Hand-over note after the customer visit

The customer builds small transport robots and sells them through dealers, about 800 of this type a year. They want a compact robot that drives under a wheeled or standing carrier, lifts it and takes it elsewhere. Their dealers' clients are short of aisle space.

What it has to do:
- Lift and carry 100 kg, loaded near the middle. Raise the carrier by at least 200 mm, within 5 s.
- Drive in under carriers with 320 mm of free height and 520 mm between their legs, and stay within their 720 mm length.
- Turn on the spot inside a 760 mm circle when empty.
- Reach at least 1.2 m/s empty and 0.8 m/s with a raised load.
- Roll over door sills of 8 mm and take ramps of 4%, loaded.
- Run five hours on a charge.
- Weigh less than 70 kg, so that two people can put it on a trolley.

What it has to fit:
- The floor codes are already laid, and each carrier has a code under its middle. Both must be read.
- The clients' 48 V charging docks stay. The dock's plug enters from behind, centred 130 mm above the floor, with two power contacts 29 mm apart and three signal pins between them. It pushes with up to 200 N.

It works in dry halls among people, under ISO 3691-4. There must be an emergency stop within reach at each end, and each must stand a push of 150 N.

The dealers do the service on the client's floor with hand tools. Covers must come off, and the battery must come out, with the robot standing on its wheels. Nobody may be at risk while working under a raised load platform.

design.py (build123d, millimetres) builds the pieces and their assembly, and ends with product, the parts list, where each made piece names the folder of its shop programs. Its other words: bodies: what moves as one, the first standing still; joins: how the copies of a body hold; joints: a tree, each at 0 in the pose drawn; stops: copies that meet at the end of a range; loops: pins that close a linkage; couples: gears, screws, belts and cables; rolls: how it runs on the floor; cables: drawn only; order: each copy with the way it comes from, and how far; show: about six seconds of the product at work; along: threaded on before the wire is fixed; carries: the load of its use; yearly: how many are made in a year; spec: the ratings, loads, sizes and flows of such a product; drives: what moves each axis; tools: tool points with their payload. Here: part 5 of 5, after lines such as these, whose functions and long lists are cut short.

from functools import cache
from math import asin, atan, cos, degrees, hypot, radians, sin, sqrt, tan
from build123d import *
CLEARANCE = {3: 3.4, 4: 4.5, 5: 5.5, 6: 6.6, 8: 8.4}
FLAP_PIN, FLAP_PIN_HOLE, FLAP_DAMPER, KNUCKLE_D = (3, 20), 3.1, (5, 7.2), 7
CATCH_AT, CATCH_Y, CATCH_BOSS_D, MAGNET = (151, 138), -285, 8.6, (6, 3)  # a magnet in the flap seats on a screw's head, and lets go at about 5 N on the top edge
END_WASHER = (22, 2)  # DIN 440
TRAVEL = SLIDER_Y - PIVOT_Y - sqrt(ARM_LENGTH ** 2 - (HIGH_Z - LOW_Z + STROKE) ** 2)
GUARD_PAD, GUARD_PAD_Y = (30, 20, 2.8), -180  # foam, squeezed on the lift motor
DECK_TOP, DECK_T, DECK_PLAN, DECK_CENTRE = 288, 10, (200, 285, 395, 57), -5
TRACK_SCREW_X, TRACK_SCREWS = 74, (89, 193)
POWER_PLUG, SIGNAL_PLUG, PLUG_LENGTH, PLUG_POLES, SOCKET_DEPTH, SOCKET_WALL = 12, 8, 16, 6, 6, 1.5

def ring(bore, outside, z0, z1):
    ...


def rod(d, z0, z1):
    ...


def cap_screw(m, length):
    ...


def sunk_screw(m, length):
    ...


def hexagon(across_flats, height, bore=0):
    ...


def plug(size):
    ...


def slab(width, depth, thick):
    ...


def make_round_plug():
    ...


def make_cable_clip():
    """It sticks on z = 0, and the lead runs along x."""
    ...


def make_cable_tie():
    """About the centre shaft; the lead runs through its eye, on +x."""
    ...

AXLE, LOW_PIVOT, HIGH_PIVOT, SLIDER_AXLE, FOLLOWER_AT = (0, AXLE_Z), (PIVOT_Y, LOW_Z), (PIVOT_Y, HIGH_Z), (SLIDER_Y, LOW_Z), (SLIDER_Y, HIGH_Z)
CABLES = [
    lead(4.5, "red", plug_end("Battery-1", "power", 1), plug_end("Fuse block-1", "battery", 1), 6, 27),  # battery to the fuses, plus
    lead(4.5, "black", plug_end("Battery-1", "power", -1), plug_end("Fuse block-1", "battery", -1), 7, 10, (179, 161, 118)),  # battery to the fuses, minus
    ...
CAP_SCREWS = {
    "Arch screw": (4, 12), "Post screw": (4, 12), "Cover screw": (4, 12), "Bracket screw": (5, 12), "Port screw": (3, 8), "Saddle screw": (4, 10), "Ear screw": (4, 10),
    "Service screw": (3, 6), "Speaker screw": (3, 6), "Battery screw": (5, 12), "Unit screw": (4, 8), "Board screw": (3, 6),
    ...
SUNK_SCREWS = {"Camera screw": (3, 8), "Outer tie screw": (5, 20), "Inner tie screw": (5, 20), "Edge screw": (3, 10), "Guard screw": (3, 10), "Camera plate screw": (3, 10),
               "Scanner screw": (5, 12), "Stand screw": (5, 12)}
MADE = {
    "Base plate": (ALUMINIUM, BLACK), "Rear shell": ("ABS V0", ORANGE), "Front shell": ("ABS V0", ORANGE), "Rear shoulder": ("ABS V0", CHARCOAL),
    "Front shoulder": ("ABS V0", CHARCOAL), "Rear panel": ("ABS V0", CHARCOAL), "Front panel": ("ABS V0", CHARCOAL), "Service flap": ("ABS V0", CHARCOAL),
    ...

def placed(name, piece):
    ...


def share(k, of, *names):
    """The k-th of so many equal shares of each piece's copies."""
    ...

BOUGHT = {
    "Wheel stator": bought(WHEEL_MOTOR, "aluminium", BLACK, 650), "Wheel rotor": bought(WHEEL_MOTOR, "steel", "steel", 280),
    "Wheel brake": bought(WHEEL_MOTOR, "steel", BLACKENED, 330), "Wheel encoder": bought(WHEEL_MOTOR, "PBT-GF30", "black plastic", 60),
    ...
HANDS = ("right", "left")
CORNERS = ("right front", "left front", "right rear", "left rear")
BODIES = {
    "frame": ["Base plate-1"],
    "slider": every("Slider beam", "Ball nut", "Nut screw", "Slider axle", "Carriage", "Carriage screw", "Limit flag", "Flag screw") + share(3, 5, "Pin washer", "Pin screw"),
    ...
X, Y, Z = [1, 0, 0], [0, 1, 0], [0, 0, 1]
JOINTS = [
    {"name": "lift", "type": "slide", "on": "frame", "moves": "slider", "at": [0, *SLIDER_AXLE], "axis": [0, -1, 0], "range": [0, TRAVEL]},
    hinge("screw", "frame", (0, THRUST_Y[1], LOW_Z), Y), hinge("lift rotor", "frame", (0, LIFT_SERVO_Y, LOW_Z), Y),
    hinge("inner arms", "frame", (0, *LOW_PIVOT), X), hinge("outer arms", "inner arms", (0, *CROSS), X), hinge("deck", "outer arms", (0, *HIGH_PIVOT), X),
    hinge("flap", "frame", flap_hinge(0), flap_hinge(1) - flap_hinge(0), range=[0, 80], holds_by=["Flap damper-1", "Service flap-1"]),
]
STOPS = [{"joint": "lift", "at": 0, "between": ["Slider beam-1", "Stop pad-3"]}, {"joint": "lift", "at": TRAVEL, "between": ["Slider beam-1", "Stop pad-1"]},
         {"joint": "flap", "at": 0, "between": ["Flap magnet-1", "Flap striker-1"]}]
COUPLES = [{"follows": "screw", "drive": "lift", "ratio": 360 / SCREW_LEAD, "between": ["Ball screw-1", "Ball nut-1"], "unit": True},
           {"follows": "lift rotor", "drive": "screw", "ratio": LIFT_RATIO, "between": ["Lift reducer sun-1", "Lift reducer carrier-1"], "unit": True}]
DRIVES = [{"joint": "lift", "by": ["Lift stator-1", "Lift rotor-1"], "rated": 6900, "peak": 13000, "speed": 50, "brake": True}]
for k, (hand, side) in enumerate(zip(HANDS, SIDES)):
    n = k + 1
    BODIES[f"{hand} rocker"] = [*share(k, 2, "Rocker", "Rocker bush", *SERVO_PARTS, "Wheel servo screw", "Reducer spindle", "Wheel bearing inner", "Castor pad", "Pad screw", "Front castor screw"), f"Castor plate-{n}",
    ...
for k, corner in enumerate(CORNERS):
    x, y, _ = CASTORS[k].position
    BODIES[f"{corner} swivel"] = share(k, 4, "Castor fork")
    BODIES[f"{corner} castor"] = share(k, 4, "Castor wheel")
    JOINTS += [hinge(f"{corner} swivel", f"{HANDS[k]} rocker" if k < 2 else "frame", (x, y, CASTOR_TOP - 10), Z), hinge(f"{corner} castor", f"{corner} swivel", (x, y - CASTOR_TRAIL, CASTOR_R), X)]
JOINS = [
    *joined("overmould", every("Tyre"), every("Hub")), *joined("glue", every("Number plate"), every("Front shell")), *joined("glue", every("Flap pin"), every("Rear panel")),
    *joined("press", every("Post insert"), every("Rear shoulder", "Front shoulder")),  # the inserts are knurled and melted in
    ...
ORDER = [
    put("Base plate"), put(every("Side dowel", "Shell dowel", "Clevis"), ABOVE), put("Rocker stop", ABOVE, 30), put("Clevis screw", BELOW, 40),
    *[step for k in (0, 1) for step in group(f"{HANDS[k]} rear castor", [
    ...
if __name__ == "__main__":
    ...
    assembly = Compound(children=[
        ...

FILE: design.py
        *placed("Pin washer", ring(CLEARANCE[6], END_WASHER[0], 0, END_WASHER[1])),  # Pin washer
        *placed("Power plug", plug(POWER_PLUG)),  # Power plug
        *placed("Signal plug", plug(SIGNAL_PLUG)),  # Signal plug
        *placed("Round plug", make_round_plug()),  # Round plug
        *placed("Guard pad", slab(*GUARD_PAD)),  # Guard pad
        *placed("Cable clip", make_cable_clip()),  # Cable clip
        *placed("Cable tie", make_cable_tie()),  # Cable tie
        *placed("Flap magnet", rod(MAGNET[0], 0, MAGNET[1])),  # Flap magnet
        *placed("Striker nut", hexagon(7, 3.2, 4)),  # Striker nut
        *placed("Flap damper", ring(FLAP_PIN[0], FLAP_DAMPER[0], -FLAP_DAMPER[1] / 2, FLAP_DAMPER[1] / 2)),  # Flap damper
        *placed("Arch screw", cap_screw(*CAP_SCREWS["Arch screw"])),  # Arch screw
        *placed("Post screw", cap_screw(*CAP_SCREWS["Post screw"])),  # Post screw
        *placed("Cover screw", cap_screw(*CAP_SCREWS["Cover screw"])),  # Cover screw
        *placed("Bracket screw", cap_screw(*CAP_SCREWS["Bracket screw"])),  # Bracket screw
        *placed("Port screw", cap_screw(*CAP_SCREWS["Port screw"])),  # Port screw
        *placed("Saddle screw", cap_screw(*CAP_SCREWS["Saddle screw"])),  # Saddle screw
        *placed("Ear screw", cap_screw(*CAP_SCREWS["Ear screw"])),  # Ear screw
        *placed("Service screw", cap_screw(*CAP_SCREWS["Service screw"])),  # Service screw
        *placed("Speaker screw", cap_screw(*CAP_SCREWS["Speaker screw"])),  # Speaker screw
        *placed("Scanner screw", sunk_screw(*SUNK_SCREWS["Scanner screw"])),  # Scanner screw
        *placed("Stand screw", sunk_screw(*SUNK_SCREWS["Stand screw"])),  # Stand screw
        *placed("Battery screw", cap_screw(*CAP_SCREWS["Battery screw"])),  # Battery screw
        *placed("Battery stop screw", cap_screw(*CAP_SCREWS["Battery stop screw"])),  # Battery stop screw
        *placed("Flank screw", cap_screw(*CAP_SCREWS["Flank screw"])),  # Flank screw
        *placed("Unit screw", cap_screw(*CAP_SCREWS["Unit screw"])),  # Unit screw
        *placed("Board screw", cap_screw(*CAP_SCREWS["Board screw"])),  # Board screw
        *placed("Seat screw", cap_screw(*CAP_SCREWS["Seat screw"])),  # Seat screw
        *placed("Rear castor screw", cap_screw(*CAP_SCREWS["Rear castor screw"])),  # Rear castor screw
        *placed("Front castor screw", cap_screw(*CAP_SCREWS["Front castor screw"])),  # Front castor screw
        *placed("Pad screw", cap_screw(*CAP_SCREWS["Pad screw"])),  # Pad screw
        *placed("Clevis screw", cap_screw(*CAP_SCREWS["Clevis screw"])),  # Clevis screw
        *placed("Wheel servo screw", cap_screw(*CAP_SCREWS["Wheel servo screw"])),  # Wheel servo screw
        *placed("Wheel screw", cap_screw(*CAP_SCREWS["Wheel screw"])),  # Wheel screw
        *placed("Side screw", cap_screw(*CAP_SCREWS["Side screw"])),  # Side screw
        *placed("Bridge screw", cap_screw(*CAP_SCREWS["Bridge screw"])),  # Bridge screw
        *placed("Nut screw", cap_screw(*CAP_SCREWS["Nut screw"])),  # Nut screw
        *placed("Bell screw", cap_screw(*CAP_SCREWS["Bell screw"])),  # Bell screw
        *placed("Lift servo screw", cap_screw(*CAP_SCREWS["Lift servo screw"])),  # Lift servo screw
        *placed("Flag screw", cap_screw(*CAP_SCREWS["Flag screw"])),  # Flag screw
        *placed("Sensor screw", cap_screw(*CAP_SCREWS["Sensor screw"])),  # Sensor screw
        *placed("Camera plate screw", sunk_screw(*SUNK_SCREWS["Camera plate screw"])),  # Camera plate screw
        *placed("Pin screw", cap_screw(*CAP_SCREWS["Pin screw"])),  # Pin screw
        *placed("Block screw", cap_screw(*CAP_SCREWS["Block screw"])),  # Block screw
        *placed("Track screw", cap_screw(*CAP_SCREWS["Track screw"])),  # Track screw
        *placed("Hood screw", cap_screw(*CAP_SCREWS["Hood screw"])),  # Hood screw
        *placed("Coupling screw", cap_screw(*CAP_SCREWS["Coupling screw"])),  # Coupling screw
        *placed("Flap striker", cap_screw(*CAP_SCREWS["Flap striker"])),  # Flap striker
        *placed("Rear guide screw", cap_screw(*CAP_SCREWS["Rear guide screw"])),  # Rear guide screw
        *placed("Front guide screw", cap_screw(*CAP_SCREWS["Front guide screw"])),  # Front guide screw
        *placed("Rail screw", cap_screw(*CAP_SCREWS["Rail screw"])),  # Rail screw
        *placed("Carriage screw", cap_screw(*CAP_SCREWS["Carriage screw"])),  # Carriage screw
        *placed("Hanger screw", cap_screw(*CAP_SCREWS["Hanger screw"])),  # Hanger screw
        *placed("Edge screw", sunk_screw(*SUNK_SCREWS["Edge screw"])),  # Edge screw
        *placed("Guard screw", sunk_screw(*SUNK_SCREWS["Guard screw"])),  # Guard screw
        *placed("Camera screw", sunk_screw(*SUNK_SCREWS["Camera screw"])),  # Camera screw
        *placed("Outer tie screw", sunk_screw(*SUNK_SCREWS["Outer tie screw"])),  # Outer tie screw
        *placed("Inner tie screw", sunk_screw(*SUNK_SCREWS["Inner tie screw"])),  # Inner tie screw
    ])

product = {
    "name": "Compact lifting mobile robot, 100 kg",
    "yearly": 800,
    "pieces": {name: {"folder": name.lower().replace(" ", "_"), "material": material, "finish": finish} for name, (material, finish) in MADE.items()} | BOUGHT,
    "bodies": BODIES, "joins": JOINS, "joints": JOINTS, "stops": STOPS, "couples": COUPLES, "drives": DRIVES,
    "loops": [{"between": ["outer arms", "slider"], "at": [0, *SLIDER_AXLE], "axis": X},
              # The left follower runs in its track in the same way, and closes the same loop
              {"between": ["deck", "right follower"], "type": "slot", "at": [TRACK_SCREW_X, *FOLLOWER_AT], "axis": X, "along": Y}],
    "rolls": {"along": Y, "wheels": [*[[f"{hand} wheel", f"Tyre-{k + 1}"] for k, hand in enumerate(HANDS)],
                                     *[[f"{corner} castor", *share(k, 4, "Castor wheel")] for k, corner in enumerate(CORNERS)]]},
    "tools": [{"on": "Deck-1", "at": [0, 0, DECK_TOP], "payload_kg": 100}],
    "carries": [{"on": ["Deck-1"], "newtons": 981}],
    "cables": CABLES,
    "order": ORDER,
    "show": [{"move": {"roll": 500}, "seconds": 1.5}, {"move": {"lift": TRAVEL}, "seconds": 2}, {"move": {"roll": 0}, "seconds": 1.5}, {"move": {"lift": 0}, "seconds": 2}],
    "spec": {"size": [460, 650, 288], "grams": 55000, "volts": 48, "run_hours": 5,
             "loads": [{"on": "Stop button-1", "newtons": 150, "way": Y}, {"on": "Stop button-2", "newtons": 150, "way": [0, -1, 0]}, {"on": "Charging port-1", "newtons": 200, "way": Y}]},
}
